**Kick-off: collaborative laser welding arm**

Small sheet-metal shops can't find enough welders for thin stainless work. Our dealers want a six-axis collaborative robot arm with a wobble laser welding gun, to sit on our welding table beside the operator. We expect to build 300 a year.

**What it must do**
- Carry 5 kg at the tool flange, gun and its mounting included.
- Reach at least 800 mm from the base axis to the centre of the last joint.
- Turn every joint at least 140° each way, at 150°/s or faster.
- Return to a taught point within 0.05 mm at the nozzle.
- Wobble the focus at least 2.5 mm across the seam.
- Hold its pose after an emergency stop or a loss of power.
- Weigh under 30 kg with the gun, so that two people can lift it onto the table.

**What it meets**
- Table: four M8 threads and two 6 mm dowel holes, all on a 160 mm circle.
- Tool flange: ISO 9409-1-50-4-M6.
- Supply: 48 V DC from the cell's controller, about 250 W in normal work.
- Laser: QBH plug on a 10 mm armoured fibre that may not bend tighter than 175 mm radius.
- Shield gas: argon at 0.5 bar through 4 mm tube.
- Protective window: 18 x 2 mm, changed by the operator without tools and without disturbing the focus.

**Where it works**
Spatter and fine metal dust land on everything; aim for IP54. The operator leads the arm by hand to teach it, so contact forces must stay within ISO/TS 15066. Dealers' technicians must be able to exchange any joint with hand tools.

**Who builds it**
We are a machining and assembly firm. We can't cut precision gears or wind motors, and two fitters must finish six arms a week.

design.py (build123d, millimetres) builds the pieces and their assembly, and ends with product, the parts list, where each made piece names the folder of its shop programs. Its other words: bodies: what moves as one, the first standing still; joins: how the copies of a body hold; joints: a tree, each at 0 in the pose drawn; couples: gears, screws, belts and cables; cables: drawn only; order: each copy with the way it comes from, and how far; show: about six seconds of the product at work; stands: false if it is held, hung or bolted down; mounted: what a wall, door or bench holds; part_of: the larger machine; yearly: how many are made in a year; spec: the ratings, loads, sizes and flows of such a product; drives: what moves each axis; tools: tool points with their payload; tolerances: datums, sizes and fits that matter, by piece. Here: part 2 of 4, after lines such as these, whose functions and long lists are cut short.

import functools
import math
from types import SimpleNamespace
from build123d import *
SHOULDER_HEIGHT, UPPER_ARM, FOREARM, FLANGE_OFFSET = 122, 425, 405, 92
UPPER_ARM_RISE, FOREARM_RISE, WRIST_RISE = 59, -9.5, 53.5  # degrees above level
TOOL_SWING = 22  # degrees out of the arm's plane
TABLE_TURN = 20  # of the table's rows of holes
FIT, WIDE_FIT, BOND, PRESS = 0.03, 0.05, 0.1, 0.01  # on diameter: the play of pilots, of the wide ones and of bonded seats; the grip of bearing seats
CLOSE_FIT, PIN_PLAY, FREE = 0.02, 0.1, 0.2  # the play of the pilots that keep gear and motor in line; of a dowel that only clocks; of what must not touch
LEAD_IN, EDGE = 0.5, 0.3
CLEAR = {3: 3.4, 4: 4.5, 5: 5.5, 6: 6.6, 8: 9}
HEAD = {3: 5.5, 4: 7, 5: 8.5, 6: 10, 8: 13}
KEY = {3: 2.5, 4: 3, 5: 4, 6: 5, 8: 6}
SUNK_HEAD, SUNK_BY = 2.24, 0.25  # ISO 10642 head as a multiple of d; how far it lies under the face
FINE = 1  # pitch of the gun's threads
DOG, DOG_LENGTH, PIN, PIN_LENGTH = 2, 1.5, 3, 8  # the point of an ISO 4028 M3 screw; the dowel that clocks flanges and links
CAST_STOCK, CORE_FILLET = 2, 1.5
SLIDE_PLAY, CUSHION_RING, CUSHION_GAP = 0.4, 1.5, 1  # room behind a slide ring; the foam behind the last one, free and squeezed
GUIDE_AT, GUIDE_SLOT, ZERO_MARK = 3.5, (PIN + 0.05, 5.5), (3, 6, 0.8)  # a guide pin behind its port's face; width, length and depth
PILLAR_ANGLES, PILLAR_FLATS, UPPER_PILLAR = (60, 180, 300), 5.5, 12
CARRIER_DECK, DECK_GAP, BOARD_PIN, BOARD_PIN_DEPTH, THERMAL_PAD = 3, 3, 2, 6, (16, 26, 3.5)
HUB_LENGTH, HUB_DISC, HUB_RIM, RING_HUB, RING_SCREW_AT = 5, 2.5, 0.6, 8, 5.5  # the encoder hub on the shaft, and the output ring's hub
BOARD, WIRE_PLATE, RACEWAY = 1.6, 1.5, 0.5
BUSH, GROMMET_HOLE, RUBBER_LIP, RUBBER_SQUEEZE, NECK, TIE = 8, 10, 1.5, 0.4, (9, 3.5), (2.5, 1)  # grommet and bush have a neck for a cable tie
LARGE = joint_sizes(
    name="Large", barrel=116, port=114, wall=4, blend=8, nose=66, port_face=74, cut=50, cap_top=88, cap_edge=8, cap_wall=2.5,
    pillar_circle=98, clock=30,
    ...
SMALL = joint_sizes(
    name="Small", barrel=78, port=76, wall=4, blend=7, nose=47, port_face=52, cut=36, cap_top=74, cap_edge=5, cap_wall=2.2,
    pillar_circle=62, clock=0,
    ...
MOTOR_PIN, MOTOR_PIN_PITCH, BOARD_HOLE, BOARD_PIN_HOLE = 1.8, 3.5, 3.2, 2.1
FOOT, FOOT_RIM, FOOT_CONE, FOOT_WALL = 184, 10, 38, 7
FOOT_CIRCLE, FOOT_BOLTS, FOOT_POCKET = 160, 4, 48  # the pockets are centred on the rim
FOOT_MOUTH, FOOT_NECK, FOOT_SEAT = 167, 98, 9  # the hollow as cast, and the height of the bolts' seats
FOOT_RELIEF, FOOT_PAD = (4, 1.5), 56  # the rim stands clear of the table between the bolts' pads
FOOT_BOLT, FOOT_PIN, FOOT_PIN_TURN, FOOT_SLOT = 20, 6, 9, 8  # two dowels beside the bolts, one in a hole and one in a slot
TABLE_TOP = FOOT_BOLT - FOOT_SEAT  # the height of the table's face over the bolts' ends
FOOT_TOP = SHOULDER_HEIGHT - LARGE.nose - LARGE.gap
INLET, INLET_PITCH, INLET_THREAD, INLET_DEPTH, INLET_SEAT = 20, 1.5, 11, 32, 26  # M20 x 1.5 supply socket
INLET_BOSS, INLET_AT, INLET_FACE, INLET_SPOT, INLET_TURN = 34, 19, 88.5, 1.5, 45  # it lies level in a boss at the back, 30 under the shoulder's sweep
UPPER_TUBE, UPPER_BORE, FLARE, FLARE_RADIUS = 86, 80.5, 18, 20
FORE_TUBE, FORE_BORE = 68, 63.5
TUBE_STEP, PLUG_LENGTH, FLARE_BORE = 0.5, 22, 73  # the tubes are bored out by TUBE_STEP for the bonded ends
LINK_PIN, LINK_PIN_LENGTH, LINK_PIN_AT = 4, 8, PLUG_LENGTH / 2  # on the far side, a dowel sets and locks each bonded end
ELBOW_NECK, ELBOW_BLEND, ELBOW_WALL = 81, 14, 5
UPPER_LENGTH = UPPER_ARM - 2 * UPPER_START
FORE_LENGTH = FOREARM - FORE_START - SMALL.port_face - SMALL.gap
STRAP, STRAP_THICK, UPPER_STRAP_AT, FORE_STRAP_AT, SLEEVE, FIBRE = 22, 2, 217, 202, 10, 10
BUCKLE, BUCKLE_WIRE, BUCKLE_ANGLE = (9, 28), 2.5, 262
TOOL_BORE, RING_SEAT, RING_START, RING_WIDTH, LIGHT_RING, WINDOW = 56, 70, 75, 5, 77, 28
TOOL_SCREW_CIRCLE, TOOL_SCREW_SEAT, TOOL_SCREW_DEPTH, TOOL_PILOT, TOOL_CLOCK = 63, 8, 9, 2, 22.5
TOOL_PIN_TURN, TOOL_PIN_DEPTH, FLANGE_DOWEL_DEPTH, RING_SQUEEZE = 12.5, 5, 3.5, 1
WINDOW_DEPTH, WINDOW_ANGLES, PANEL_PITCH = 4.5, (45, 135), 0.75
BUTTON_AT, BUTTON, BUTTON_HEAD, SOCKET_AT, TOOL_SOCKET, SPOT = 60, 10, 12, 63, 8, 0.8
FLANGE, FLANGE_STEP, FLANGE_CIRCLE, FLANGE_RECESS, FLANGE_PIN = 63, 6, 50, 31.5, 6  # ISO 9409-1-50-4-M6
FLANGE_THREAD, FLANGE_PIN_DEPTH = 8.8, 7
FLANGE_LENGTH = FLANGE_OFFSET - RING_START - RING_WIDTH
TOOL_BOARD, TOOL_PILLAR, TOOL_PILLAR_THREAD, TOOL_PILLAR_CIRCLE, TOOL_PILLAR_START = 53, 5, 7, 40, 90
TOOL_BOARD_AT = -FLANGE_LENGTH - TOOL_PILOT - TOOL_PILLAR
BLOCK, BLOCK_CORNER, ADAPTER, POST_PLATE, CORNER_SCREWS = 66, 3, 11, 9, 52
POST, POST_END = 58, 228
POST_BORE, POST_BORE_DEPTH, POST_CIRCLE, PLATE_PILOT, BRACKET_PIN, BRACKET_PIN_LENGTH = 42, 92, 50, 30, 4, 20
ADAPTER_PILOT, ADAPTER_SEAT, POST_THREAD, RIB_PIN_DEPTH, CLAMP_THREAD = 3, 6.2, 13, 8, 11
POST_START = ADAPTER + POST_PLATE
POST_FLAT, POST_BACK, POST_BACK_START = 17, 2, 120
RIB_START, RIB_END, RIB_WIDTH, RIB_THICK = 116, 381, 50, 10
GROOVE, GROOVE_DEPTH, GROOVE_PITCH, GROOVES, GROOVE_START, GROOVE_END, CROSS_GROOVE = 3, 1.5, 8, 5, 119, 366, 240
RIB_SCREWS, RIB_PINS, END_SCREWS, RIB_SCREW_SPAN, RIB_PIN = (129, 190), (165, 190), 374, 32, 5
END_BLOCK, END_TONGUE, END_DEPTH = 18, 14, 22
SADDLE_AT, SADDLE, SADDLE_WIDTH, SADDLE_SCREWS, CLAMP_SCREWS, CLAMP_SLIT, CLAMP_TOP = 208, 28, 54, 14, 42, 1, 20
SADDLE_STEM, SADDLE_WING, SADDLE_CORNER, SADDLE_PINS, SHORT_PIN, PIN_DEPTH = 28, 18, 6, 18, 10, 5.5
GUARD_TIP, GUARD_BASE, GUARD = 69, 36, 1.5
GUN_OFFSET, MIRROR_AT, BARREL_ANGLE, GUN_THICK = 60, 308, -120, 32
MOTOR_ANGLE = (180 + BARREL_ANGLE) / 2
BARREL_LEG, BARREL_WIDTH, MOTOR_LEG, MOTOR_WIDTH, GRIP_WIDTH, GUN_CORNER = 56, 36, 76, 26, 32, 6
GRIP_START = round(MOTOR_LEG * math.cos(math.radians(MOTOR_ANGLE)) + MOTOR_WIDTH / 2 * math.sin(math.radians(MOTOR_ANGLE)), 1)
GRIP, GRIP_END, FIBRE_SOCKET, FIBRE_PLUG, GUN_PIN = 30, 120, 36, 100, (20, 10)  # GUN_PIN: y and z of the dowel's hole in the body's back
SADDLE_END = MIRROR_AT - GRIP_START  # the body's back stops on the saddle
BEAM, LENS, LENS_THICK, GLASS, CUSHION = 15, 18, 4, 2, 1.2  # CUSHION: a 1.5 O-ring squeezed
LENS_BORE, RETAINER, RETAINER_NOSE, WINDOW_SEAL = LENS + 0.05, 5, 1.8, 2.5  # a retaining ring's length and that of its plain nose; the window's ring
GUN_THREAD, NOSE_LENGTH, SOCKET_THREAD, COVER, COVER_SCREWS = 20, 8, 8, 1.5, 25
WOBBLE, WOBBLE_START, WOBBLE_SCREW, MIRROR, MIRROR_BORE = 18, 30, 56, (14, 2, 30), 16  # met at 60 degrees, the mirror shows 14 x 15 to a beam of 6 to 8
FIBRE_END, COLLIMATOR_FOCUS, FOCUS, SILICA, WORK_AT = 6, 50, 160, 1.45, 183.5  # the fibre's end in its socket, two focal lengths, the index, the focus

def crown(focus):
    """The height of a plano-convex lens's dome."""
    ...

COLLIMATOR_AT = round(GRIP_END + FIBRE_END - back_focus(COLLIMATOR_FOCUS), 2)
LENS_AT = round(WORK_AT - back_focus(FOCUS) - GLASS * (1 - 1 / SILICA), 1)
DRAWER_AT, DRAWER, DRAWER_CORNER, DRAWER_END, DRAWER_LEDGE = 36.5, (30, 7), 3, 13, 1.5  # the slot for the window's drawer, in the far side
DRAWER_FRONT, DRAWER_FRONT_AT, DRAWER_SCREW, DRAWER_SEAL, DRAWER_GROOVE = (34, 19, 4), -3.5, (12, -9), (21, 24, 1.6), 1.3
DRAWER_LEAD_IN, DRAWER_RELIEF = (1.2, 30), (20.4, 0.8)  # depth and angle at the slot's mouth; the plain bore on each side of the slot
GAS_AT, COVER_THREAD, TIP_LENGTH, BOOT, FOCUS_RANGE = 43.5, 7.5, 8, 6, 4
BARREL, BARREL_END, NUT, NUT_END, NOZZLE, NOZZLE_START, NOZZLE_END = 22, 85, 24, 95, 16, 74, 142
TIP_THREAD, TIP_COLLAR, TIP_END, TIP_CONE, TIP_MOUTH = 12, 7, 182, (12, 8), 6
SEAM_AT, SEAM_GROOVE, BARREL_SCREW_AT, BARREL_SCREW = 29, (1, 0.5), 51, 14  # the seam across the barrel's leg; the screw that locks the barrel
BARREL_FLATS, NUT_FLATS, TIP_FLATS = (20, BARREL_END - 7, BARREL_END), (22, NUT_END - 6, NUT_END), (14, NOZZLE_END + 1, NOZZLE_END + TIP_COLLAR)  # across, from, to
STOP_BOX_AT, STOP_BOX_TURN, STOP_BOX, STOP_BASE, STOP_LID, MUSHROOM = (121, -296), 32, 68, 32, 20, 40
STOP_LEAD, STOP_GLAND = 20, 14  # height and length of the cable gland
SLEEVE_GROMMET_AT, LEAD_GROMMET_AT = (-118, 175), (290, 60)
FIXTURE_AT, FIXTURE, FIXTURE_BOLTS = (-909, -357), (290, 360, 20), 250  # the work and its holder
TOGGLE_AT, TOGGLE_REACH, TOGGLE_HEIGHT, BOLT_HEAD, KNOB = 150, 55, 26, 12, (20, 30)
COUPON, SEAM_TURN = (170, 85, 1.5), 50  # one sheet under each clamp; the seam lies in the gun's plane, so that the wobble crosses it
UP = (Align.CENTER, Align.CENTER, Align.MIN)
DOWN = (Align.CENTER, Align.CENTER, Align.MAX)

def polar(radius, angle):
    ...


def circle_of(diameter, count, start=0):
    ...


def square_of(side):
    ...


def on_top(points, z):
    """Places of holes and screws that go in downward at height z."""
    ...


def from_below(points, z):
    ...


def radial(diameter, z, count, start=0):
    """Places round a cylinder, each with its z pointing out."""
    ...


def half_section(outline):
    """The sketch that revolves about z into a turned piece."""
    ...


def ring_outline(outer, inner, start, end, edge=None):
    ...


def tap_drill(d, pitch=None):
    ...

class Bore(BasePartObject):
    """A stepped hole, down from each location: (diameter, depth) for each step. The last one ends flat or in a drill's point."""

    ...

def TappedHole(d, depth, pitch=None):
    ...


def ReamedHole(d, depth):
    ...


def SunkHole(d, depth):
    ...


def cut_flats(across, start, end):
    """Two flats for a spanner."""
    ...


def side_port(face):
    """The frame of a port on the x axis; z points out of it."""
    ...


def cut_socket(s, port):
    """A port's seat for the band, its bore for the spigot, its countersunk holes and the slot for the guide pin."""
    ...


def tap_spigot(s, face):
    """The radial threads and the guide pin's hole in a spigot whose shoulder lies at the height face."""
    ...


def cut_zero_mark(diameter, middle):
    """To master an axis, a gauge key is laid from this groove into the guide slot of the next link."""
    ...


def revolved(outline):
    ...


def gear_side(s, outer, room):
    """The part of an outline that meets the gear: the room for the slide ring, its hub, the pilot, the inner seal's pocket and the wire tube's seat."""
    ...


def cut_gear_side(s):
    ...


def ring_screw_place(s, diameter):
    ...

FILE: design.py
def output_encoder_ring(s):
    """The same ring on a hub, read from above the board; it lies on a feeler over its chip while its screw is set.
    It tells which turn the motor is in, which takes 1.8 degrees."""
    start, hub = s.output_ring_at, s.ring_seat + 8
    with BuildPart() as part:
        revolve(half_section([(s.encoder[0], start), (s.encoder[0], start + HUB_DISC), (hub, start + HUB_DISC), (hub, s.tube_top, EDGE), (s.ring_seat, s.tube_top), (s.ring_seat, start)]), Axis.Z)
        with Locations(ring_screw_place(s, hub)):
            Bore((3, 4.5))
    return part.part


def thermal_pad():
    with BuildPart() as part:
        Box(*THERMAL_PAD, align=UP)
    return part.part


def grommet(lead):
    """Grips a lead in the wire plate, in line with the tube and clear of its turning end. Its hole closes its slit, and a tie its neck."""
    waist, lip, top = GROMMET_HOLE + RUBBER_SQUEEZE, WIRE_PLATE + RUBBER_LIP, WIRE_PLATE + RUBBER_LIP + NECK[1]
    return revolved([(GROMMET_HOLE + 2, -RUBBER_LIP, LEAD_IN), (GROMMET_HOLE + 2, 0), (waist, 0), (waist, WIRE_PLATE), (GROMMET_HOLE + 4, WIRE_PLATE), (GROMMET_HOLE + 4, lip, LEAD_IN),
                     (NECK[0], lip), (NECK[0], top), (lead.grip, top, LEAD_IN), (lead.grip, -RUBBER_LIP, LEAD_IN)])


def cable_bush(s, lead):
    """The bunch spreads it tight in the tube's lower mouth, and a tie closes its neck: the twist spreads over the tube's length, and no pull reaches the plugs."""
    mouth, outer = -s.nose - s.floor, s.tube[1] + FREE
    return revolved([(NECK[0], s.lower_neck), (NECK[0], mouth - RUBBER_LIP), (s.tube_seat, mouth - RUBBER_LIP, LEAD_IN), (s.tube_seat, mouth), (outer, mouth), (outer, mouth + BUSH, LEAD_IN),
                     (lead.grip, mouth + BUSH, LEAD_IN), (lead.grip, s.lower_neck, LEAD_IN)])


def cable_tie():
    """Drawn tight on a neck, with its tail cut off."""
    (width, thick), bore = TIE, NECK[0] - RUBBER_SQUEEZE
    with BuildPart() as part:
        with BuildSketch():
            Circle(bore / 2 + thick)
            Rectangle(bore / 2 + 4 * thick, 4 * thick, align=(Align.MIN, Align.CENTER))
            Circle(bore / 2, mode=Mode.SUBTRACT)
        extrude(amount=width / 2, both=True)
    return part.part


def o_ring(bore, cord):
    with BuildPart() as part:
        Torus((bore + cord) / 2, cord / 2)
    return part.part


def connector(across, along, height):
    # A header on the board and its keyed plug, drawn as one
    with BuildPart() as part:
        Box(across, along, height, align=UP)
        with Locations((across / 2, 0, 0.4 * height)):
            Box(1.2, min(along - 2, 4), 0.5 * height, align=(Align.MIN, Align.CENTER, Align.MIN))
    return part.part


def pillar_depth(length):
    return min(length - 1, 8)


def pillar(length, stud):
    with BuildPart() as part:
        with BuildSketch():
            RegularPolygon(PILLAR_FLATS / 2, 6, major_radius=False, rotation=30)
        extrude(amount=length)
        Cylinder(3 / 2, stud, align=DOWN)
        with Locations((0, 0, length)):
            Bore((3, pillar_depth(length)))
    return part.part


def hex_socket(flats, top, depth):
    return Plane.XY.offset(top - depth) * Solid.extrude(Face(Wire.make_polygon([polar(flats / math.sqrt(3), 60 * k) for k in range(6)])), (0, 0, depth))


@functools.cache
def cap_screw(d, length):
    with BuildPart() as part:
        revolve(half_section([(0, -length), (d, -length, 0.12 * d), (d, 0), (HEAD[d], 0), (HEAD[d], d, 0.1 * d), (0, d)]), Axis.Z)
        add(hex_socket(KEY[d], d, 0.55 * d), mode=Mode.SUBTRACT)
    return part.part


@functools.cache
def sunk_screw(d, length):
    with BuildPart() as part:
        revolve(half_section([(0, -length), (d, -length, 0.1 * d), (d, (1 - SUNK_HEAD) * d / 2), (SUNK_HEAD * d, 0), (0, 0)]), Axis.Z)
        add(hex_socket(2 * d / 3, 0, 0.44 * d), mode=Mode.SUBTRACT)
    return part.part


def set_screw(d, length):
    with BuildPart() as part:
        revolve(half_section([(0, -length), (d, -length, 0.12 * d), (d, 0), (0, 0)]), Axis.Z)
        add(hex_socket(d / 2, 0, 0.52 * d), mode=Mode.SUBTRACT)
    return part.part


def dog_screw(length):
    """M3, with its shoulder on z = 0."""
    with BuildPart() as part:
        revolve(half_section([(0, -DOG_LENGTH), (DOG, -DOG_LENGTH, 0.2), (DOG, 0), (3, 0, EDGE), (3, length - DOG_LENGTH), (0, length - DOG_LENGTH)]), Axis.Z)
        add(hex_socket(1.5, length - DOG_LENGTH, 2), mode=Mode.SUBTRACT)
    return part.part


@functools.cache
def dowel(d, length):
    return revolved(ring_outline(d, 0, 0, length, 0.1 * d))


# ================================================================ foot and links
FOOT_PORT = Pos(0, 0, FOOT_TOP) * Rot(0, 0, -90)
FOOT_PIN_POINTS = circle_of(FOOT_CIRCLE, 2, FOOT_PIN_TURN)
INLET_PLACE = radial(2 * INLET_FACE, INLET_AT, 1, INLET_TURN)[0]


def foot_room():
    """The hollow under the foot, with its draft, less the pads under the bolts."""
    with BuildPart() as part:
        revolve(half_section([(0, -4), (FOOT_MOUTH, -4), (FOOT_MOUTH - 1, FOOT_RIM - 2), (FOOT_NECK, FOOT_CONE - 2), (FOOT_NECK - 1, FOOT_TOP + 4), (0, FOOT_TOP + 4)]), Axis.Z)
        with Locations(*on_top(circle_of(FOOT, FOOT_BOLTS), -5)):
            Cone(FOOT_POCKET / 2 + FOOT_WALL - 2, FOOT_POCKET / 2 + FOOT_WALL, FOOT_TOP, align=UP, mode=Mode.SUBTRACT)
        fillet(part.edges().filter_by(GeomType.BSPLINE), CORE_FILLET + 1)
    return part.part


def inlet_boss():
    with BuildPart() as part:
        with BuildSketch() as sketch:
            with Locations(Rot(0, 0, INLET_TURN) * Pos(INLET_FACE + INLET_SPOT, 0)):
                RectangleRounded(INLET_FACE - LARGE.port / 2 + 5, INLET_BOSS, 4, align=(Align.MAX, Align.CENTER))
        extrude(sketch.sketch, INLET_AT + INLET_BOSS / 2 - 1, taper=2)
        fillet(part.edges().group_by(Axis.Z)[-1], 2)
    return part.part


def foot_relief():
    with BuildSketch() as sketch:
        Circle(FOOT / 2 + 1)
        Circle(FOOT / 2 - FOOT_RELIEF[0], mode=Mode.SUBTRACT)
        with PolarLocations(FOOT / 2, FOOT_BOLTS):
            Rectangle(FOOT_PAD, FOOT_PAD, mode=Mode.SUBTRACT)
        fillet(sketch.vertices().filter_by(lambda v: Vector(v).length < FOOT / 2 - 1), 2)
    return sketch.sketch


def foot_form():
    with BuildPart() as part:
        revolve(half_section([(0, 0), (FOOT, 0), (FOOT - 0.6, FOOT_RIM), (LARGE.port + 0.6, FOOT_CONE), (LARGE.port, FOOT_TOP), (0, FOOT_TOP)]), Axis.Z)
        fillet(part.edges().filter_by_position(Axis.Z, FOOT_RIM - 0.1, FOOT_RIM + 0.1), 4)
        add(inlet_boss())
    return part.part


def make_foot():
    with BuildPart() as part:
        add(foot_form())
        add(foot_room(), mode=Mode.SUBTRACT)
        with Locations(*on_top(circle_of(FOOT, FOOT_BOLTS), FOOT_SEAT)):
            Cylinder(FOOT_POCKET / 2, FOOT_TOP, align=UP, mode=Mode.SUBTRACT)
        with Locations(*on_top(circle_of(FOOT_CIRCLE, FOOT_BOLTS), FOOT_RIM)):
            Hole(CLEAR[8] / 2)
        extrude(foot_relief(), FOOT_RELIEF[1], mode=Mode.SUBTRACT)
        with BuildSketch() as pins:
            with Locations(Pos(FOOT_PIN_POINTS[0]) * Rot(0, 0, FOOT_PIN_TURN)):
                SlotOverall(FOOT_SLOT, FOOT_PIN)
            with Locations(FOOT_PIN_POINTS[1]):
                Circle(FOOT_PIN / 2)
        extrude(pins.sketch, FOOT_SEAT, mode=Mode.SUBTRACT)
        with Locations(INLET_PLACE):
            Cylinder(INLET_SEAT / 2, FOOT / 2 - INLET_FACE + 1, align=UP, mode=Mode.SUBTRACT)
            Bore((INLET, INLET_THREAD), (tap_drill(INLET, INLET_PITCH), INLET_DEPTH), point=True)
        cut_socket(LARGE, FOOT_PORT)
    return part.part


def ball_end(diameter, length):
    """The half section of a barrel that ends in a half ball at the origin."""
    with BuildSketch(Plane.XZ) as sketch:
        with BuildLine():
            Polyline((0, diameter / 2), (0, -length), (diameter / 2, -length), (diameter / 2, 0))
            CenterArc((0, 0), diameter / 2, 0, 90)
        make_face()
    return sketch.sketch


@functools.cache
def elbow_form():
    """The elbow's outside, overlong at both mouths. Its back is round."""
    with BuildPart() as part:
        revolve(Rot(0, 0, 180) * ball_end(LARGE.port, LARGE.port), Axis.Z)
        Cylinder(SMALL.port / 2, LARGE.port, rotation=(0, 90, 0), align=UP)
        neck = part.faces().filter_by(GeomType.CYLINDER).sort_by(Axis.X)[-1]
        fillet(neck.edges().filter_by(lambda e: e.geom_type != GeomType.LINE and e.center().X < ELBOW_NECK), ELBOW_BLEND)
    return part.part


def elbow_room():
    inner, mouth, step = LARGE.port - 2 * ELBOW_WALL, LARGE.socket - 2 * CAST_STOCK, LARGE.band_seat + 2 - LARGE.port_face
    with BuildPart() as part:
        revolve(Rot(0, 0, 180) * ball_end(inner, -step - 8), Axis.Z)
        revolve(Rot(0, 0, 180) * half_section([(0, step + 8), (inner, step + 8), (mouth, step), (mouth, -LARGE.port_face - 40), (0, -LARGE.port_face - 40)]), Axis.Z)
        Cylinder(SMALL.socket / 2 - CAST_STOCK, ELBOW_NECK + 30, rotation=(0, 90, 0), align=UP)
        neck = part.faces().filter_by(GeomType.CYLINDER).sort_by(Axis.X)[-1]
        fillet(neck.edges().filter_by(lambda e: e.geom_type != GeomType.LINE and e.center().X < ELBOW_NECK), ELBOW_BLEND + ELBOW_WALL)
    return part.part


ELBOW_MOUTH = Pos(0, 0, -LARGE.port_face) * Rot(0, 180, 0)


def make_elbow():
    with BuildPart() as part:
        add(elbow_form())
        split(bisect_by=Plane.XY.offset(-LARGE.port_face), keep=Keep.TOP)
        split(bisect_by=Plane.YZ.offset(ELBOW_NECK), keep=Keep.BOTTOM)
        add(elbow_room(), mode=Mode.SUBTRACT)
        cut_socket(LARGE, ELBOW_MOUTH)
        cut_socket(SMALL, side_port(ELBOW_NECK))
    return part.part


def link_pin_places(diameter, angle, *heights):
    return [radial(diameter, z, 1, angle)[0] for z in heights]


FLARE_PIN, = link_pin_places(UPPER_BORE, 180, LARGE.gap + FLARE + LINK_PIN_AT)
RING_PIN, = link_pin_places(FORE_BORE, 0, SMALL.gap + LINK_PIN_AT)
UPPER_PINS = link_pin_places(UPPER_TUBE, 180, LINK_PIN_AT, UPPER_LENGTH - LINK_PIN_AT)
FORE_PINS = link_pin_places(FORE_TUBE, 0, LINK_PIN_AT, FORE_LENGTH - LINK_PIN_AT)


def tube_flare_outline():
    """The flare runs straight here; make_tube_flare hollows it into a trumpet."""
    s, end = LARGE, LARGE.gap + FLARE
    return [(s.socket - WIDE_FIT, -s.spigot, LEAD_IN), (s.socket - WIDE_FIT, 0), (s.rebate, 0, EDGE), (s.rebate, s.band_end), (s.port, s.band_end), (s.port, s.gap + 1), (UPPER_TUBE, end),
            (UPPER_BORE - BOND, end), (UPPER_BORE - BOND, end + PLUG_LENGTH, LEAD_IN), (FLARE_BORE, end + PLUG_LENGTH, LEAD_IN), (FLARE_BORE, end - 6), (s.cup, s.gap),
            (s.cup, -s.spigot, LEAD_IN)]


def make_tube_flare():
    rim, neck = (LARGE.port / 2, LARGE.gap + 1), (UPPER_TUBE / 2, LARGE.gap + FLARE)
    with BuildPart() as part:
        revolve(half_section(tube_flare_outline()), Axis.Z)
        with BuildSketch(Plane.XZ):
            with BuildLine():
                RadiusArc(rim, neck, FLARE_RADIUS)
                Polyline(neck, (rim[0], neck[1]), rim)
            make_face()
        revolve(axis=Axis.Z, mode=Mode.SUBTRACT)
        tap_spigot(LARGE, 0)
        with Locations(FLARE_PIN):
            Bore((LINK_PIN, LINK_PIN_LENGTH))
    return part.part


def tube_ring_outline():
    s, end = SMALL, SMALL.gap + PLUG_LENGTH
    return [(s.socket - WIDE_FIT, -s.spigot, LEAD_IN), (s.socket - WIDE_FIT, 0), (s.rebate, 0, EDGE), (s.rebate, s.gap, EDGE), (FORE_BORE - BOND, s.gap), (FORE_BORE - BOND, end, LEAD_IN),
            (FORE_BORE - 6, end, LEAD_IN), (FORE_BORE - 6, s.gap + 3), (s.cup, s.gap), (s.cup, -s.spigot, LEAD_IN)]


def make_tube_ring():
    with BuildPart() as part:
        revolve(half_section(tube_ring_outline()), Axis.Z)
        tap_spigot(SMALL, 0)
        with Locations(RING_PIN):
            Bore((LINK_PIN, LINK_PIN_LENGTH))
    return part.part


def link_tube_outline(outer, seat, length):
    depth, bore = PLUG_LENGTH + 1, seat - TUBE_STEP
    return [(outer, 0), (outer, length), (seat, length, LEAD_IN), (seat, length - depth), (bore, length - depth - 1), (bore, depth + 1), (seat, depth), (seat, 0, LEAD_IN)]


def link_tube(outline, pins):
    with BuildPart() as part:
        revolve(half_section(outline), Axis.Z)
        with Locations(*pins):
            Bore((LINK_PIN, LINK_PIN_LENGTH))
    return part.part


def make_upper_tube():
    return link_tube(link_tube_outline(UPPER_TUBE, UPPER_BORE, UPPER_LENGTH), UPPER_PINS)


def make_forearm_tube():
    return link_tube(link_tube_outline(FORE_TUBE, FORE_BORE, FORE_LENGTH), FORE_PINS)


def strap_loop(tube, bundle, extra):
    """The outline round a link's tube and the bundle of lines on its +x side."""
    big, small, apart = tube / 2 + extra, bundle / 2 + 0.5 + extra, (tube + bundle) / 2 + 0.5
    angle = math.degrees(math.acos((big - small) / apart))
    (x0, y0), (x1, y1) = polar(big, angle), polar(small, angle)
    with BuildSketch() as sketch:
        with BuildLine():
            ThreePointArc((x0, y0), (-big, 0), (x0, -y0))
            Line((x0, -y0), (apart + x1, -y1))
            ThreePointArc((apart + x1, -y1), (apart + small, 0), (apart + x1, y1))
            Line((apart + x1, y1), (x0, y0))
        make_face()
    return sketch.sketch


def strap(tube, bundle):
    """A cinch strap: one turn, and the end laid back over the front."""
    with BuildPart() as part:
        extrude(strap_loop(tube, bundle, STRAP_THICK), STRAP / 2, both=True)
        Cylinder(tube / 2 + 2 * STRAP_THICK, STRAP, arc_size=150, align=(None, None, Align.CENTER), rotation=(0, 0, 100))
        extrude(strap_loop(tube, bundle, 0), STRAP, both=True, mode=Mode.SUBTRACT)
    return part.part


def buckle():
    """The steel loop through which a strap is drawn back."""
    with BuildPart() as part:
        with BuildSketch():
            RectangleRounded(BUCKLE[1], BUCKLE[0], BUCKLE_WIRE + 0.5)
            RectangleRounded(BUCKLE[1] - 2 * BUCKLE_WIRE, BUCKLE[0] - 2 * BUCKLE_WIRE, 0.5, mode=Mode.SUBTRACT)
        extrude(amount=BUCKLE_WIRE)
        fillet(part.edges().group_by(Axis.Z)[-1], 1)
    return part.part


def buckle_place(tube):
    return radial(tube + 2 * STRAP_THICK, 0, 1, BUCKLE_ANGLE)[0]


# ================================================================ tool end
def tool_body_outline():
    s, end = SMALL, -RING_START - RING_WIDTH
    return [(RING_SEAT, end, EDGE), (RING_SEAT, -RING_START), (s.port, -RING_START, EDGE), *gear_side(s, s.port, CUSHION_GAP),
            (s.tube_seat, -s.nose - s.floor), (TOOL_BORE, -s.nose - s.floor), (TOOL_BORE, end, LEAD_IN)]


BUTTON_PLACE, SOCKET_PLACE = radial(SMALL.port - 2 * SPOT, -BUTTON_AT, 1, 90)[0], radial(SMALL.port - 2 * SPOT, -SOCKET_AT, 1, 180)[0]
TOOL_PIN_POINT, TOOL_MARK_AT = polar(TOOL_SCREW_CIRCLE / 2, TOOL_PIN_TURN), -SMALL.nose - SMALL.slide_ring - CUSHION_GAP - 1 - ZERO_MARK[1] / 2


def make_tool_body():
    """Takes the place of the last joint's output flange, and houses the tool board."""
    with BuildPart() as part:
        revolve(half_section(tool_body_outline()), Axis.Z)
        cut_gear_side(SMALL)
        # Windows through which the lamps light the ring
        with Locations((0, 0, WINDOW_DEPTH - RING_START - RING_WIDTH)):
            for angle in WINDOW_ANGLES:
                Box(2 * RING_SEAT, WINDOW, RING_WIDTH, rotation=(0, 0, angle), align=DOWN, mode=Mode.SUBTRACT)
        with Locations(*from_below(circle_of(TOOL_SCREW_CIRCLE, 4), -RING_START - RING_WIDTH)):
            TappedHole(4, TOOL_SCREW_DEPTH)
        with Locations(*from_below([TOOL_PIN_POINT], -RING_START - RING_WIDTH)):
            ReamedHole(PIN, TOOL_PIN_DEPTH)
        cut_zero_mark(SMALL.port, TOOL_MARK_AT)
        for place, d in ((BUTTON_PLACE, BUTTON), (SOCKET_PLACE, TOOL_SOCKET)):
            with Locations(place):
                Cylinder(d / 2 + 2, 2, align=UP, mode=Mode.SUBTRACT)
                Bore((d, (SMALL.port - TOOL_BORE) / 2))
    return part.part


def make_light_ring():
    """Milky silicone: squeezed between body and flange, it also seals the lamps' windows."""
    return revolved(ring_outline(LIGHT_RING, RING_SEAT, 0, RING_WIDTH + RING_SQUEEZE))


def tool_flange_outline():
    back, pilot = -FLANGE_LENGTH, -FLANGE_LENGTH - TOOL_PILOT
    return [(TOOL_BORE - WIDE_FIT, pilot, LEAD_IN), (TOOL_BORE - WIDE_FIT, back), (SMALL.port, back, EDGE), (SMALL.port, -FLANGE_STEP, 1), (FLANGE, -FLANGE_STEP), (FLANGE, 0, LEAD_IN),
            (FLANGE_RECESS, 0, LEAD_IN), (FLANGE_RECESS, -FLANGE_STEP), (0, -FLANGE_STEP), (0, pilot)]


FLANGE_POINTS, TOOL_SCREW_POINTS = circle_of(FLANGE_CIRCLE, 4, 45), circle_of(TOOL_SCREW_CIRCLE, 4, -TOOL_CLOCK)
TOOL_PILLAR_POINTS, FLANGE_DOWEL_POINT = circle_of(TOOL_PILLAR_CIRCLE, 3, TOOL_PILLAR_START), polar(TOOL_SCREW_CIRCLE / 2, -TOOL_CLOCK - TOOL_PIN_TURN)


def make_tool_flange():
    """Its face mates with ISO 9409-1-50-4-M6."""
    with BuildPart() as part:
        revolve(half_section(tool_flange_outline()), Axis.Z)
        with Locations(*FLANGE_POINTS):
            TappedHole(6, FLANGE_THREAD)
        with Locations((FLANGE_CIRCLE / 2, 0)):
            ReamedHole(FLANGE_PIN, FLANGE_PIN_DEPTH)
        with Locations(*TOOL_SCREW_POINTS):
            Bore((8, TOOL_SCREW_SEAT), (CLEAR[4], FLANGE_LENGTH + 0.5))
        with Locations(*from_below(TOOL_PILLAR_POINTS, -FLANGE_LENGTH - TOOL_PILOT)):
            TappedHole(3, TOOL_PILLAR_THREAD)
        with Locations(*from_below([FLANGE_DOWEL_POINT], -FLANGE_LENGTH)):
            ReamedHole(PIN, FLANGE_DOWEL_DEPTH)
    return part.part


def make_tool_board():
    """Its parts face the wrist, its lamps the flange."""
    with BuildPart() as part:
        with BuildSketch():
            Circle(TOOL_BOARD / 2)
            with Locations(*[(x, -y) for x, y in TOOL_PILLAR_POINTS]):
                Circle(BOARD_HOLE / 2, mode=Mode.SUBTRACT)
        extrude(amount=BOARD)
    return part.part


def teach_button():
    return revolved([(0, -13), (BUTTON - 2, -13), (BUTTON - 2, -9), (BUTTON, -9), (BUTTON, 0), (BUTTON_HEAD, 0), (BUTTON_HEAD, 2, 0.8), (8, 2), (8, 3, 0.5), (0, 3)])


def tool_socket():
    return revolved([(0, -12), (TOOL_SOCKET - 2, -12), (TOOL_SOCKET - 2, -8), (TOOL_SOCKET, -8), (TOOL_SOCKET, 0), (11, 0), (11, 3, 0.5), (8, 3), (8, 11, 0.5), (6, 11), (6, 6), (0, 6)])


# ================================================================ bracket
def block_sketch():
    with BuildSketch() as sketch:
        RectangleRounded(BLOCK, BLOCK, BLOCK_CORNER)
    return sketch.sketch


POST_POINTS, BRACKET_PIN_POINT = circle_of(POST_CIRCLE, 4, 45), (-POST_CIRCLE / 2, 0)


def pilot_outline(diameter, face, height):
    return [(0, face), (diameter - FIT, face), (diameter - FIT, face + height, LEAD_IN), (0, face + height)]


def make_adapter_plate():
    """Its back mates with ISO 9409-1-50-4-M6."""
    with BuildPart() as part:
        extrude(block_sketch(), ADAPTER)
        revolve(half_section(pilot_outline(FLANGE_RECESS, 0, -ADAPTER_PILOT)), Axis.Z)
        revolve(half_section(pilot_outline(PLATE_PILOT, ADAPTER, ADAPTER_PILOT)), Axis.Z)
        with Locations(*on_top(FLANGE_POINTS, ADAPTER)):
            Bore((11, ADAPTER_SEAT), (CLEAR[6], ADAPTER + 0.5))
        with Locations(*on_top(square_of(CORNER_SCREWS), ADAPTER)):
            Hole(5 / 2)
        with Locations((FLANGE_CIRCLE / 2, 0, ADAPTER)):
            Hole(FLANGE_PIN / 2)
        with Locations(*on_top([BRACKET_PIN_POINT], ADAPTER)):
            Hole(BRACKET_PIN / 2)
    return part.part


def make_post_plate():
    """A pilot on each side centres it, and one dowel clocks adapter, plate and post."""
    with BuildPart() as part:
        extrude(block_sketch(), POST_PLATE)
        revolve(half_section(pilot_outline(POST_BORE, POST_PLATE, ADAPTER_PILOT)), Axis.Z)
        with Locations(*from_below([(0, 0)], 0)):
            Bore((PLATE_PILOT, POST_START), sunk=PLATE_PILOT + 2 * LEAD_IN)
        with Locations(*on_top(square_of(CORNER_SCREWS), POST_PLATE)):
            Hole(CLEAR[5] / 2)
        with Locations(*on_top([BRACKET_PIN_POINT], POST_PLATE)):
            Hole(BRACKET_PIN / 2)
        with Locations(*from_below(POST_POINTS, 0)):
            SunkHole(4, POST_PLATE + 1)
    return part.part


def post_outline():
    """Bored out up to the ribbed plate to save weight."""
    bottom = POST_START + POST_BORE_DEPTH
    return [(POST, POST_START, LEAD_IN), (POST, POST_END, 1), (0, POST_END), (0, bottom), (POST_BORE, bottom), (POST_BORE, POST_START, LEAD_IN)]


def on_front(points, y):
    """Places at (x, z) of holes and screws that go in from the ribbed side."""
    return [Pos(x, y, z) * Rot(90, 0, 0) for x, z in points]


def on_back(points, y):
    return [Pos(x, y, z) * Rot(-90, 0, 0) for x, z in points]


RIB_FACE = -POST_FLAT - RIB_THICK
RIB_SCREW_POINTS = [(side * RIB_SCREW_SPAN / 2, z) for z in RIB_SCREWS for side in (-1, 1)]
RIB_PIN_POINTS = [(0, z) for z in RIB_PINS]
END_SCREW_POINTS = [(side * RIB_SCREW_SPAN / 2, END_SCREWS) for side in (-1, 1)]
SADDLE_POINTS = [(0, SADDLE_AT + side * SADDLE_SCREWS / 2) for side in (-1, 1)]
SADDLE_PIN_POINTS = [(side * SADDLE_PINS / 2, SADDLE_AT) for side in (-1, 1)]
GUN_PIN_POINT = GUN_PIN[0], GUN_OFFSET - GUN_PIN[1]
CLAMP_POINTS = [(side * CLAMP_SCREWS / 2, SADDLE_AT) for side in (-1, 1)]
SADDLE_SEAT, RIB_SEAT, END_SEAT = POST_BACK + 10, RIB_FACE + 5.5, RIB_FACE + 5.5


def make_post():
    with BuildPart() as part:
        revolve(half_section(post_outline()), Axis.Z)
        with Locations((0, -POST_FLAT, RIB_START)):
            Box(POST, POST, POST_END, align=(Align.CENTER, Align.MAX, Align.MIN), mode=Mode.SUBTRACT)
        with Locations((0, POST_BACK, POST_BACK_START)):
            Box(POST, POST, POST_END, align=(Align.CENTER, Align.MIN, Align.MIN), mode=Mode.SUBTRACT)
        with Locations(*from_below(POST_POINTS, POST_START)):
            TappedHole(4, POST_THREAD)
        with Locations(*from_below([BRACKET_PIN_POINT], POST_START)):
            ReamedHole(BRACKET_PIN, RIB_PIN_DEPTH)
        with Locations(*on_back(SADDLE_PIN_POINTS, POST_BACK)):
            ReamedHole(BRACKET_PIN, PIN_DEPTH)
        with Locations(*on_front(RIB_SCREW_POINTS, -POST_FLAT), *on_back(SADDLE_POINTS, POST_BACK)):
            TappedHole(5, POST_THREAD)
        with Locations(*on_front(RIB_PIN_POINTS, -POST_FLAT)):
            ReamedHole(RIB_PIN, RIB_PIN_DEPTH)
    return part.part

def make_ribbed_plate():
    with BuildPart() as part:
        with Locations((0, -POST_FLAT, RIB_START)):
            Box(RIB_WIDTH, RIB_THICK, RIB_END - RIB_START, align=(Align.CENTER, Align.MAX, Align.MIN))
        with BuildSketch(Plane.XZ.offset(-RIB_FACE)):
            with Locations((0, (GROOVE_START + GROOVE_END) / 2)):
                with GridLocations(GROOVE_PITCH, 0, GROOVES, 1):
                    SlotOverall(GROOVE_END - GROOVE_START, GROOVE, rotation=90)
            with Locations((0, CROSS_GROOVE)):
                Rectangle(RIB_WIDTH, GROOVE)
        extrude(amount=-GROOVE_DEPTH, mode=Mode.SUBTRACT)
        with Locations(*on_front(RIB_SCREW_POINTS + END_SCREW_POINTS, RIB_FACE)):
            Bore((10, RIB_SEAT - RIB_FACE), (CLEAR[5], RIB_THICK + 1))
        with Locations(*on_front(RIB_PIN_POINTS, RIB_FACE)):
            Hole(RIB_PIN / 2)
    return part.part


def make_end_block():
    """Ends the ribbed plate, behind which its tongue lies; the screw in its middle plugs a spare thread."""
    with BuildPart() as part:
        with Locations((0, RIB_FACE, RIB_END - END_TONGUE)):
            Box(RIB_WIDTH, END_DEPTH, END_TONGUE + END_BLOCK, align=(Align.CENTER, Align.MIN, Align.MIN))
            Box(RIB_WIDTH, RIB_THICK, END_TONGUE, align=(Align.CENTER, Align.MIN, Align.MIN), mode=Mode.SUBTRACT)
        with Locations(*on_front(END_SCREW_POINTS, -POST_FLAT), *on_front([(0, RIB_END + END_BLOCK / 2)], RIB_FACE)):
            Hole(5 / 2)
        with Locations(*on_front([(0, RIB_END + END_BLOCK / 2)], RIB_FACE)):
            Bore((10, END_SEAT - RIB_FACE))
    return part.part


def clamp_sketch(start, end):
    with BuildSketch(Plane.XY.offset(SADDLE_AT)) as sketch:
        with Locations((0, start)):
            Rectangle(SADDLE_WIDTH, end - start, align=(Align.CENTER, Align.MIN))
        with Locations((0, GUN_OFFSET)):
            Circle(GRIP / 2, mode=Mode.SUBTRACT)
    return sketch.sketch


def saddle_sketch():
    """The lower half of the clamp on its stem."""
    wing = GUN_OFFSET - SADDLE_WING
    with BuildSketch(Plane.XY.offset(SADDLE_AT)) as sketch:
        with Locations((0, POST_BACK)):
            Rectangle(SADDLE_STEM, GUN_OFFSET - CLAMP_SLIT / 2 - POST_BACK, align=(Align.CENTER, Align.MIN))
        with Locations((0, wing)):
            Rectangle(SADDLE_WIDTH, SADDLE_WING - CLAMP_SLIT / 2, align=(Align.CENTER, Align.MIN))
        fillet(sketch.vertices().filter_by(lambda v: abs(v.Y - wing) < 0.01 and abs(v.X) < SADDLE_STEM / 2 + 0.01), SADDLE_CORNER)
        with Locations((0, GUN_OFFSET)):
            Circle(GRIP / 2, mode=Mode.SUBTRACT)
    return sketch.sketch


def make_gun_saddle():
    """The gun's body stops on its end, and a dowel there sets the gun's roll."""
    with BuildPart() as part:
        extrude(Pos(0, 0, -SADDLE / 2) * saddle_sketch(), SADDLE_END - SADDLE_AT + SADDLE / 2)
        with Locations(*on_back(SADDLE_POINTS, GUN_OFFSET)):
            Bore((10, GUN_OFFSET - SADDLE_SEAT), (CLEAR[5], GUN_OFFSET - POST_BACK + 1))
        with Locations(*on_back(CLAMP_POINTS, GUN_OFFSET - CLAMP_SLIT / 2)):
            TappedHole(5, CLAMP_THREAD)
        with Locations(*on_front(SADDLE_PIN_POINTS, POST_BACK), *on_top([GUN_PIN_POINT], SADDLE_END)):
            ReamedHole(BRACKET_PIN, PIN_DEPTH)
    return part.part


def make_gun_clamp():
    with BuildPart() as part:
        extrude(clamp_sketch(GUN_OFFSET + CLAMP_SLIT / 2, GUN_OFFSET + CLAMP_TOP), SADDLE / 2, both=True)
        with Locations(*on_back(CLAMP_POINTS, GUN_OFFSET + CLAMP_TOP)):
            Hole(CLEAR[5] / 2)
    return part.part


def make_lead_guard():
    """A pointed fin on the clamp, which shields the leads."""
    near, far, low = -SADDLE / 2, SADDLE / 2, -SADDLE_WIDTH / 2
    with BuildPart() as part:
        with BuildSketch() as sketch:
            Polygon((low, far), (low, near), (GUARD_BASE, near), (GUARD_TIP + 2, far), align=None)
            fillet(sketch.vertices(), 1.5)
            with GridLocations(CLAMP_SCREWS, 0, 2, 1):
                Circle(CLEAR[5] / 2, mode=Mode.SUBTRACT)
        extrude(amount=GUARD)
    return part.part


# ================================================================ gun
def leg(angle, distance=0):
    """The frame of one of the gun's three bores; z points away from the mirror."""
    return Plane((*polar(distance, angle), 0), x_dir=(0, 0, 1), z_dir=(*polar(1, angle), 0)).location


def gun_corners():
    def corner(angle, along, across):
        return tuple(a + b for a, b in zip(polar(along, angle), polar(across, angle + 90)))

    def meet(a, first, b, second):
        """Where the edge through a, at the angle first, crosses the edge through b."""
        (u, v), (p, q) = polar(1, first), polar(1, second)
        run = ((b[0] - a[0]) * q - (b[1] - a[1]) * p) / (u * q - v * p)
        return a[0] + run * u, a[1] + run * v

    outer, inner = corner(BARREL_ANGLE, BARREL_LEG, -BARREL_WIDTH / 2), corner(BARREL_ANGLE, BARREL_LEG, BARREL_WIDTH / 2)
    heel, top = (GRIP_START, -GRIP_WIDTH / 2), corner(MOTOR_ANGLE, MOTOR_LEG, MOTOR_WIDTH / 2)
    return [outer, inner, meet(inner, BARREL_ANGLE, heel, 0), heel, meet(heel, 90, top, MOTOR_ANGLE + 90), top, meet(top, MOTOR_ANGLE, outer, BARREL_ANGLE)]


def gun_sketch():
    with BuildSketch() as sketch:
        Polygon(*gun_corners(), align=None)
        fillet([sketch.vertices().sort_by_distance(gun_corners()[k])[0] for k in (2, 6)], GUN_CORNER)
    return sketch.sketch


GAS_PLACE = leg(BARREL_ANGLE, GAS_AT) * Pos(0, BARREL_WIDTH / 2) * Rot(-90, 0, 0)
BARREL_SCREW_PLACE = leg(BARREL_ANGLE, BARREL_SCREW_AT) * Pos(0, -BARREL_WIDTH / 2) * Rot(90, 0, 0)
WOBBLE_SCREW_PLACE = Pos(*polar(WOBBLE_SCREW, MOTOR_ANGLE), -GUN_THICK / 2) * Rot(180, 0, 0)
GUN_PIN_PLACE = Pos(GRIP_START, *GUN_PIN) * Rot(0, 90, 0)
COVER_POINTS = [(side * COVER_SCREWS / 2, 0) for side in (-1, 1)]
DRAWER_FACE = Plane((-GUN_THICK / 2, 0, 0), x_dir=(0, 1, 0), z_dir=(-1, 0, 0))  # seen from the window's middle; its y points to the mirror
DRAWER_MOUTH = leg(BARREL_ANGLE, DRAWER_AT) * DRAWER_FACE.location
DRAWER_SCREW_PLACE = Pos(DRAWER_SCREW[0], -DRAWER_SCREW[1])
DRAWER_HALF = (DRAWER[1] - FREE) / 2
GLASS_DEPTH = 2 * DRAWER_HALF - DRAWER_LEDGE


def lens_steps(depth):
    """Thread, tap drill and seat of a bore in which a lens lies at that depth. The tap goes three pitches past the retaining ring's thread."""
    tapped = depth - LENS_THICK - CUSHION - RETAINER_NOSE + 3 * FINE
    return (GUN_THREAD, tapped), (GUN_THREAD - FINE, tapped + 1.5 * FINE), (LENS_BORE, depth)


BEAM_LEGS = [(BARREL_ANGLE, BARREL_LEG, lens_steps(BARREL_LEG - LENS_AT)),  # angle, mouth and steps of each
             (0, GRIP_START, ((GUN_THREAD, NOSE_LENGTH + 2), (GUN_THREAD - FINE, NOSE_LENGTH + 5)))]
COLLIMATOR_STEPS = lens_steps(GRIP_END - COLLIMATOR_AT)


def make_gun_body():
    with BuildPart() as part:
        extrude(gun_sketch(), GUN_THICK / 2, both=True)
        # The beam's way from the collimator to the mirror and down the barrel, and the wobble motor's seat
        for angle, mouth, steps in BEAM_LEGS:
            with Locations(leg(angle, mouth)):
                Bore(*steps, (BEAM, mouth), point=True)
        with Locations(leg(MOTOR_ANGLE, MOTOR_LEG)):
            Bore((WOBBLE, MOTOR_LEG - WOBBLE_START), (MIRROR_BORE, MOTOR_LEG + MIRROR[2] / 2 + 1))
            with Locations(*COVER_POINTS):
                TappedHole(3, COVER_THREAD)
        extrude(DRAWER_MOUTH * drawer_sketch(0), -GUN_THICK / 2 - DRAWER_END - LEAD_IN, mode=Mode.SUBTRACT)
        # The drawer's seals enter by a lead-in, and cross a plain bore instead of the thread
        add(DRAWER_MOUTH * drawer_lead_in(), mode=Mode.SUBTRACT)
        with Locations(leg(BARREL_ANGLE, DRAWER_AT)):
            Cylinder(DRAWER_RELIEF[0] / 2, DRAWER[1] + 2 * DRAWER_RELIEF[1], mode=Mode.SUBTRACT)
        with Locations(DRAWER_MOUTH * DRAWER_SCREW_PLACE):
            TappedHole(3, 6)
        with Locations(GAS_PLACE):
            Bore((5, BARREL_WIDTH / 2 - 4))
        with Locations(BARREL_SCREW_PLACE):
            Bore((3, BARREL_WIDTH / 2 - 4))
        with Locations(leg(BARREL_ANGLE, SEAM_AT) * Pos(GUN_THICK / 2, 0)):
            Box(2 * SEAM_GROOVE[1], 2 * BARREL_WIDTH, SEAM_GROOVE[0], mode=Mode.SUBTRACT)
        with Locations(WOBBLE_SCREW_PLACE):
            Bore((3, GUN_THICK / 2 - 4))
        with Locations(GUN_PIN_PLACE):
            ReamedHole(BRACKET_PIN, PIN_DEPTH)
    return part.part


def drawer_sketch(play):
    with BuildSketch() as sketch:
        RectangleRounded(DRAWER[0] - play, DRAWER[1] - play, DRAWER_CORNER)
    return sketch.sketch


def drawer_lead_in():
    depth, angle = DRAWER_LEAD_IN
    with BuildPart() as part:
        extrude(Pos(0, 0, -depth) * drawer_sketch(0), depth + EDGE, taper=-angle)
    return part.part


def drawer_front_sketch():
    with BuildSketch() as sketch:
        with Locations((0, -DRAWER_FRONT_AT)):
            RectangleRounded(*DRAWER_FRONT[:2], DRAWER_CORNER)
    return sketch.sketch


def drawer_groove(side):
    """Outer and inner diameter, floor and mouth of the groove for one of the drawer's two seals."""
    return DRAWER_SEAL[1], DRAWER_SEAL[0] - FREE, side * (DRAWER_HALF - DRAWER_GROOVE), side * DRAWER_HALF


def make_window_drawer():
    """The window comes out sideways in it, held by its own ring, while barrel and lens stay. z points down the barrel."""
    with BuildPart() as part:
        extrude(DRAWER_FACE * drawer_front_sketch(), DRAWER_FRONT[2])
        extrude(DRAWER_FACE * drawer_sketch(FREE), -GUN_THICK / 2 - DRAWER_END)
        with Locations(*from_below([(0, 0)], -DRAWER_HALF)):
            Bore((LENS_BORE, GLASS_DEPTH), (BEAM, DRAWER[1]))
        for side in (-1, 1):
            revolve(half_section(ring_outline(*drawer_groove(side))), Axis.Z, mode=Mode.SUBTRACT)
        with Locations(DRAWER_FACE.location * DRAWER_SCREW_PLACE * Pos(0, 0, DRAWER_FRONT[2])):
            Bore((CLEAR[3], DRAWER_FRONT[2] + 0.5))
    return part.part


def make_motor_cover():
    with BuildPart() as part:
        with BuildSketch():
            RectangleRounded(GUN_THICK, MOTOR_WIDTH - 2, 1.5)
            Circle(3, mode=Mode.SUBTRACT)
            with Locations(*COVER_POINTS):
                Circle(CLEAR[3] / 2, mode=Mode.SUBTRACT)
        extrude(amount=COVER)
    return part.part


def screwed_nose(shoulder):
    """The thread and its relief on an end that screws into the gun's body."""
    relief = GUN_THREAD - 2 * FINE
    return [(GUN_THREAD, shoulder - NOSE_LENGTH, 0.7), (GUN_THREAD, shoulder - 2), (relief, shoulder - 2), (relief, shoulder)]


def grip_outline():
    """Holds the collimator with its focus on the fibre's end, under a retaining ring."""
    (_, tapped), (drill, drilled), _ = COLLIMATOR_STEPS
    return [*screwed_nose(GRIP_START), (GRIP, GRIP_START, LEAD_IN), (GRIP, GRIP_END, 1), (GUN_THREAD, GRIP_END), (GUN_THREAD, GRIP_END - tapped), (drill, GRIP_END - tapped),
            (drill, GRIP_END - drilled), (LENS_BORE, GRIP_END - drilled), (LENS_BORE, COLLIMATOR_AT), (BEAM, COLLIMATOR_AT), (BEAM, GRIP_START - NOSE_LENGTH)]


def make_grip():
    return revolved(grip_outline())


def lens_barrel_outline():
    start, tapped = BARREL_LEG - NOSE_LENGTH, NOZZLE_START - FOCUS_RANGE - 1
    return [*screwed_nose(BARREL_LEG), (BARREL, BARREL_LEG, EDGE), (BARREL, BARREL_END, LEAD_IN), (NOZZLE, BARREL_END), (NOZZLE, tapped), (NOZZLE - FINE, tapped),
            (NOZZLE - FINE, tapped - 3), (BEAM - 2, tapped - 3), (BEAM - 2, start)]


def make_lens_barrel():
    with BuildPart() as part:
        revolve(half_section(lens_barrel_outline()), Axis.Z)
        cut_flats(*BARREL_FLATS)
    return part.part


NOZZLE_RUN_OUT = NUT_END + FOCUS_RANGE + 1


def nozzle_tube_outline():
    """The focus lies 1.5 beyond the tip; screwed in or out, the tube moves it by 4 either way."""
    run_out, tapped = NOZZLE_RUN_OUT, NOZZLE_END - TIP_LENGTH - 1
    return [(NOZZLE, NOZZLE_START, 0.7), (NOZZLE, run_out), (NOZZLE - 2 * FINE, run_out), (NOZZLE - 2 * FINE, run_out + 2), (NOZZLE, run_out + 2), (NOZZLE, NOZZLE_END, LEAD_IN),
            (TIP_THREAD, NOZZLE_END), (TIP_THREAD, tapped), (TIP_THREAD - FINE, tapped), (TIP_THREAD - FINE, NOZZLE_START)]


def make_nozzle_tube():
    return revolved(nozzle_tube_outline())


def nozzle_nut_outline():
    return [(NUT, BARREL_END, 1), (NUT, NUT_END, 2), (NOZZLE, NUT_END), (NOZZLE, BARREL_END)]


def make_nozzle_nut():
    with BuildPart() as part:
        revolve(half_section(nozzle_nut_outline()), Axis.Z)
        cut_flats(*NUT_FLATS)
    return part.part


def copper_tip_outline():
    start, collar, relief = NOZZLE_END - TIP_LENGTH, NOZZLE_END + TIP_COLLAR, TIP_THREAD - 2 * FINE
    return [(TIP_THREAD, start, 0.7), (TIP_THREAD, NOZZLE_END - 2), (relief, NOZZLE_END - 2), (relief, NOZZLE_END), (NOZZLE, NOZZLE_END, EDGE), (NOZZLE, collar - 2), (TIP_CONE[0], collar),
            (TIP_CONE[1], TIP_END, EDGE), (TIP_MOUTH, TIP_END), (TIP_MOUTH, start)]


def make_copper_tip():
    with BuildPart() as part:
        revolve(half_section(copper_tip_outline()), Axis.Z)
        cut_flats(*TIP_FLATS)
    return part.part


def lens(thick, focus=0):
    """Seats on its flat rim; the crown faces the mirror, where the beam is parallel."""
    with BuildPart() as part:
        Cylinder(LENS / 2, thick, align=UP)
        if focus:
            with BuildSketch(Plane.XZ):
                with BuildLine():
                    TangentArc((0, -crown(focus)), (BEAM / 2, 0), tangent=(1, 0))
                    Polyline((BEAM / 2, 0), (0, 0), (0, -crown(focus)))
                make_face()
            revolve(axis=Axis.Z)
    return part.part


def retaining_ring():
    """Its plain nose is screwed down on an O-ring until that is squeezed; two slots take the spanner."""
    with BuildPart() as part:
        revolve(half_section([(LENS, 0), (LENS, RETAINER_NOSE), (GUN_THREAD, RETAINER_NOSE), (GUN_THREAD, RETAINER), (BEAM + 0.5, RETAINER), (BEAM + 0.5, 0)]), Axis.Z)
        with Locations((0, 0, RETAINER)):
            Box(LENS, 1, 0.8, align=DOWN, mode=Mode.SUBTRACT)
    return part.part


def window_seal():
    """Pushed into the drawer by hand, it holds the window on its ledge."""
    return revolved(ring_outline(LENS_BORE + BOND, BEAM + 0.5, 0, WINDOW_SEAL, EDGE))


def drawer_seal():
    """Its heel is tight in the drawer's groove; its sprung PTFE lip, drawn free, slides on the slot's wall."""
    bore, heel, height = DRAWER_SEAL[0], DRAWER_SEAL[1] + BOND, DRAWER_SEAL[2]
    lip = [(heel, 0.4), (bore + 1, 0), (bore, 0.3), (bore, 0.6), (heel - 1.2, 0.6)]
    return revolved([(d, height - z) for d, z in lip] + lip[::-1])


def thumb_screw():
    return revolved([(0, -8), (3, -8, EDGE), (3, 0), (12, 0, EDGE), (12, 2.5, EDGE), (0, 2.5)])


def wobble_motor():
    """A galvanometer that swings the focus 3 mm square to the gun's plane. The mirror's face lies on its axis, where the bores cross, and its shaft ends
    outside the beam. It stops on a shoulder, and a dog point in its keyway sets its roll."""
    with BuildPart() as part:
        revolve(half_section([(0, MIRROR[2] / 2), (4, MIRROR[2] / 2), (4, WOBBLE_START), (WOBBLE - FIT, WOBBLE_START, EDGE), (WOBBLE - FIT, MOTOR_LEG - FREE, LEAD_IN), (5.5, MOTOR_LEG - FREE),
                              (4, MOTOR_LEG + BOOT), (0, MOTOR_LEG + BOOT)]), Axis.Z)
        Box(*MIRROR, align=(Align.CENTER, Align.MAX, Align.CENTER))
        with Locations((DOG_LENGTH - WOBBLE / 2, 0, WOBBLE_SCREW)):
            Box(2 * DOG_LENGTH, DOG, 3 * DOG, align=(Align.MAX, Align.CENTER, Align.CENTER), mode=Mode.SUBTRACT)
    return part.part


def fibre_socket():
    """A QBH receiver with its locking collar."""
    return revolved([(GUN_THREAD, -SOCKET_THREAD, 0.7), (GUN_THREAD, 0), (26, 0), (26, 16), (28, 16), (28, 28, 1), (20, 28), (20, FIBRE_SOCKET, 1), (BEAM, FIBRE_SOCKET), (BEAM, -SOCKET_THREAD)])


def fibre_plug():
    """The QBH plug on the laser's fibre, with its boot."""
    end = FIBRE_SOCKET + FIBRE_PLUG
    return revolved([(0, FIBRE_END), (BEAM - FIT, FIBRE_END, LEAD_IN), (BEAM - FIT, FIBRE_SOCKET), (24, FIBRE_SOCKET, 1), (24, end - 30, 1), (18, end - 30), (FIBRE + 2, end), (0, end)])


def gas_fitting():
    """A banjo with an M5 stem, for 4 mm tube."""
    with BuildPart() as part:
        revolve(half_section([(5, -4), (5, 0), (10, 0), (10, 9, 1), (0, 9), (0, 6), (2.5, 6), (2.5, -4)]), Axis.Z)
        with Locations((0, 0, 4.8)):
            Cylinder(4, 16, rotation=(0, -90, 0), align=UP)
            Cylinder(1.25, 16, rotation=(0, -90, 0), align=UP, mode=Mode.SUBTRACT)
        Cylinder(1.25, 6, align=UP, mode=Mode.SUBTRACT)
    return part.part


def tube_clip():
    with BuildPart() as part:
        Box(14, 12, 10, align=UP)
        with Locations((0, 0, 6)):
            Cylinder(2.5, 14, rotation=(0, 90, 0), mode=Mode.SUBTRACT)
    return part.part


# ================================================================ on the table
def supply_socket():
    """The panel socket with its cable plug screwed on; at its back is a keyed header for the first joint's lead."""
    return revolved([(0, -18), (16, -18), (16, -8), (INLET, -8), (INLET, 0), (25, 0), (25, 4, 0.5), (21, 4), (21, 8), (25, 8), (25, 22, 1), (21, 22), (21, 42), (14, 50), (0, 50)])


def stop_box_half(start, height, top):
    with BuildPart() as part:
        with BuildSketch(Plane.XY.offset(start)):
            RectangleRounded(STOP_BOX, STOP_BOX, 6)
        extrude(amount=height)
        if top:
            fillet(part.edges().group_by(Axis.Z)[-1], 3)
        else:
            with Locations((-STOP_BOX / 2, 0, STOP_LEAD)):
                Cone(8, 6, STOP_GLAND, rotation=(0, -90, 0), align=UP)
    return part.part


def mushroom():
    start = STOP_BASE + STOP_LID
    return revolved([(0, start), (29, start), (29, start + 16), (MUSHROOM, start + 18), (MUSHROOM, start + 28, 3), (20, start + 30), (0, start + 30)])


def table_grommet():
    return revolved([(40, 0), (38, 3), (30, 3, 1), (30, 0)])


def fixture_plate():
    with BuildPart() as part:
        Box(*FIXTURE, align=UP)
        with Locations(*square_of(FIXTURE_BOLTS)):
            Hole(6)
    return part.part


def fixture_bolt():
    # Drawn down to the table's face
    return revolved([(0, -FIXTURE[2]), (12, -FIXTURE[2]), (12, 0), (18, 0), (18, BOLT_HEAD, 1), (10, BOLT_HEAD), (10, 6), (0, 6)])


def fixture_knob():
    return revolved(ring_outline(KNOB[0], 0, BOLT_HEAD, BOLT_HEAD + KNOB[1], 2))


def toggle_clamp():
    """Foot, cheeks, arm and spindle; the arm points along -y."""
    with BuildPart() as part:
        Box(26, 36, 2, align=UP)
        Box(8, 24, TOGGLE_HEIGHT, align=UP)
        with Locations((0, 12, TOGGLE_HEIGHT)):
            Box(8, TOGGLE_REACH + 20, 8, align=(Align.CENTER, Align.MAX, Align.MAX))
        with Locations((0, -TOGGLE_REACH, COUPON[2])):
            Cylinder(6, 8, align=UP)
            Cylinder(2.5, TOGGLE_HEIGHT + 8, align=UP)
    return part.part


def toggle_handle():
    with BuildPart() as part:
        with BuildSketch(Plane.XY.offset(TOGGLE_HEIGHT)):
            with Locations((0, 25)):
                SlotOverall(60, 15, rotation=90)
        extrude(amount=6)
        fillet(part.edges().group_by(Axis.Z)[-1], 2)
    return part.part


def coupon():
    with BuildPart() as part:
        Box(*COUPON, align=(Align.CENTER, Align.MIN, Align.MIN))
    return part.part


SIZES = {s.name: s for s in (LARGE, SMALL)}


# ================================================================ where the axes stand
X, Y, Z = Vector(1, 0, 0), Vector(0, 1, 0), Vector(0, 0, 1)


def heading(rise):
    """In the arm's plane, toward -x and so many degrees upward."""
    return Vector(-math.cos(math.radians(rise)), 0, math.sin(math.radians(rise)))


TABLE = Pos(0, 0, TABLE_TOP)
J1 = Plane(TABLE.position + Z * SHOULDER_HEIGHT, -Y, Z)
J2 = Plane(J1.origin - Y * LARGE.reach, heading(UPPER_ARM_RISE), -Y)
J3 = Plane(J2.origin + J2.x_dir * UPPER_ARM, -J2.x_dir, -Y)
ELBOW = Plane(J3.origin + Y * LARGE.reach, heading(FOREARM_RISE), Y)
J4 = Plane(ELBOW.origin + ELBOW.x_dir * FOREARM, -ELBOW.x_dir, Y)
J5 = Plane(J4.origin - Y * SMALL.reach, Y, -heading(WRIST_RISE))
TOOL_WAY = heading(WRIST_RISE - 90) * math.cos(math.radians(TOOL_SWING)) - Y * math.sin(math.radians(TOOL_SWING))
J6 = Plane(J5.origin - J5.z_dir * SMALL.reach, J5.z_dir, -TOOL_WAY)

FOOT_PLACE = TABLE * Rot(0, 0, TABLE_TURN)
TOOL = Plane(J6.origin + TOOL_WAY * FLANGE_OFFSET, -J6.x_dir, TOOL_WAY).location
TOOL_BODY = TOOL * Rot(180, 0, 0) * Pos(0, 0, FLANGE_OFFSET) * Rot(0, 0, TOOL_CLOCK)
TOOL_BOARD_PLACE = TOOL * Pos(0, 0, TOOL_BOARD_AT) * Rot(180, 0, 0)
GUN = TOOL * Plane((0, GUN_OFFSET, MIRROR_AT), (0, 0, -1), (0, -1, 0)).location
BARREL_AXIS, GRIP_AXIS, MOTOR_AXIS = (GUN * leg(angle) for angle in (BARREL_ANGLE, 0, MOTOR_ANGLE))
STOP_BOX_PLACE = TABLE * Pos(*STOP_BOX_AT) * Rot(0, 0, STOP_BOX_TURN)
SLEEVE_GROMMET, LEAD_GROMMET = (TABLE * Pos(*at) for at in (SLEEVE_GROMMET_AT, LEAD_GROMMET_AT))
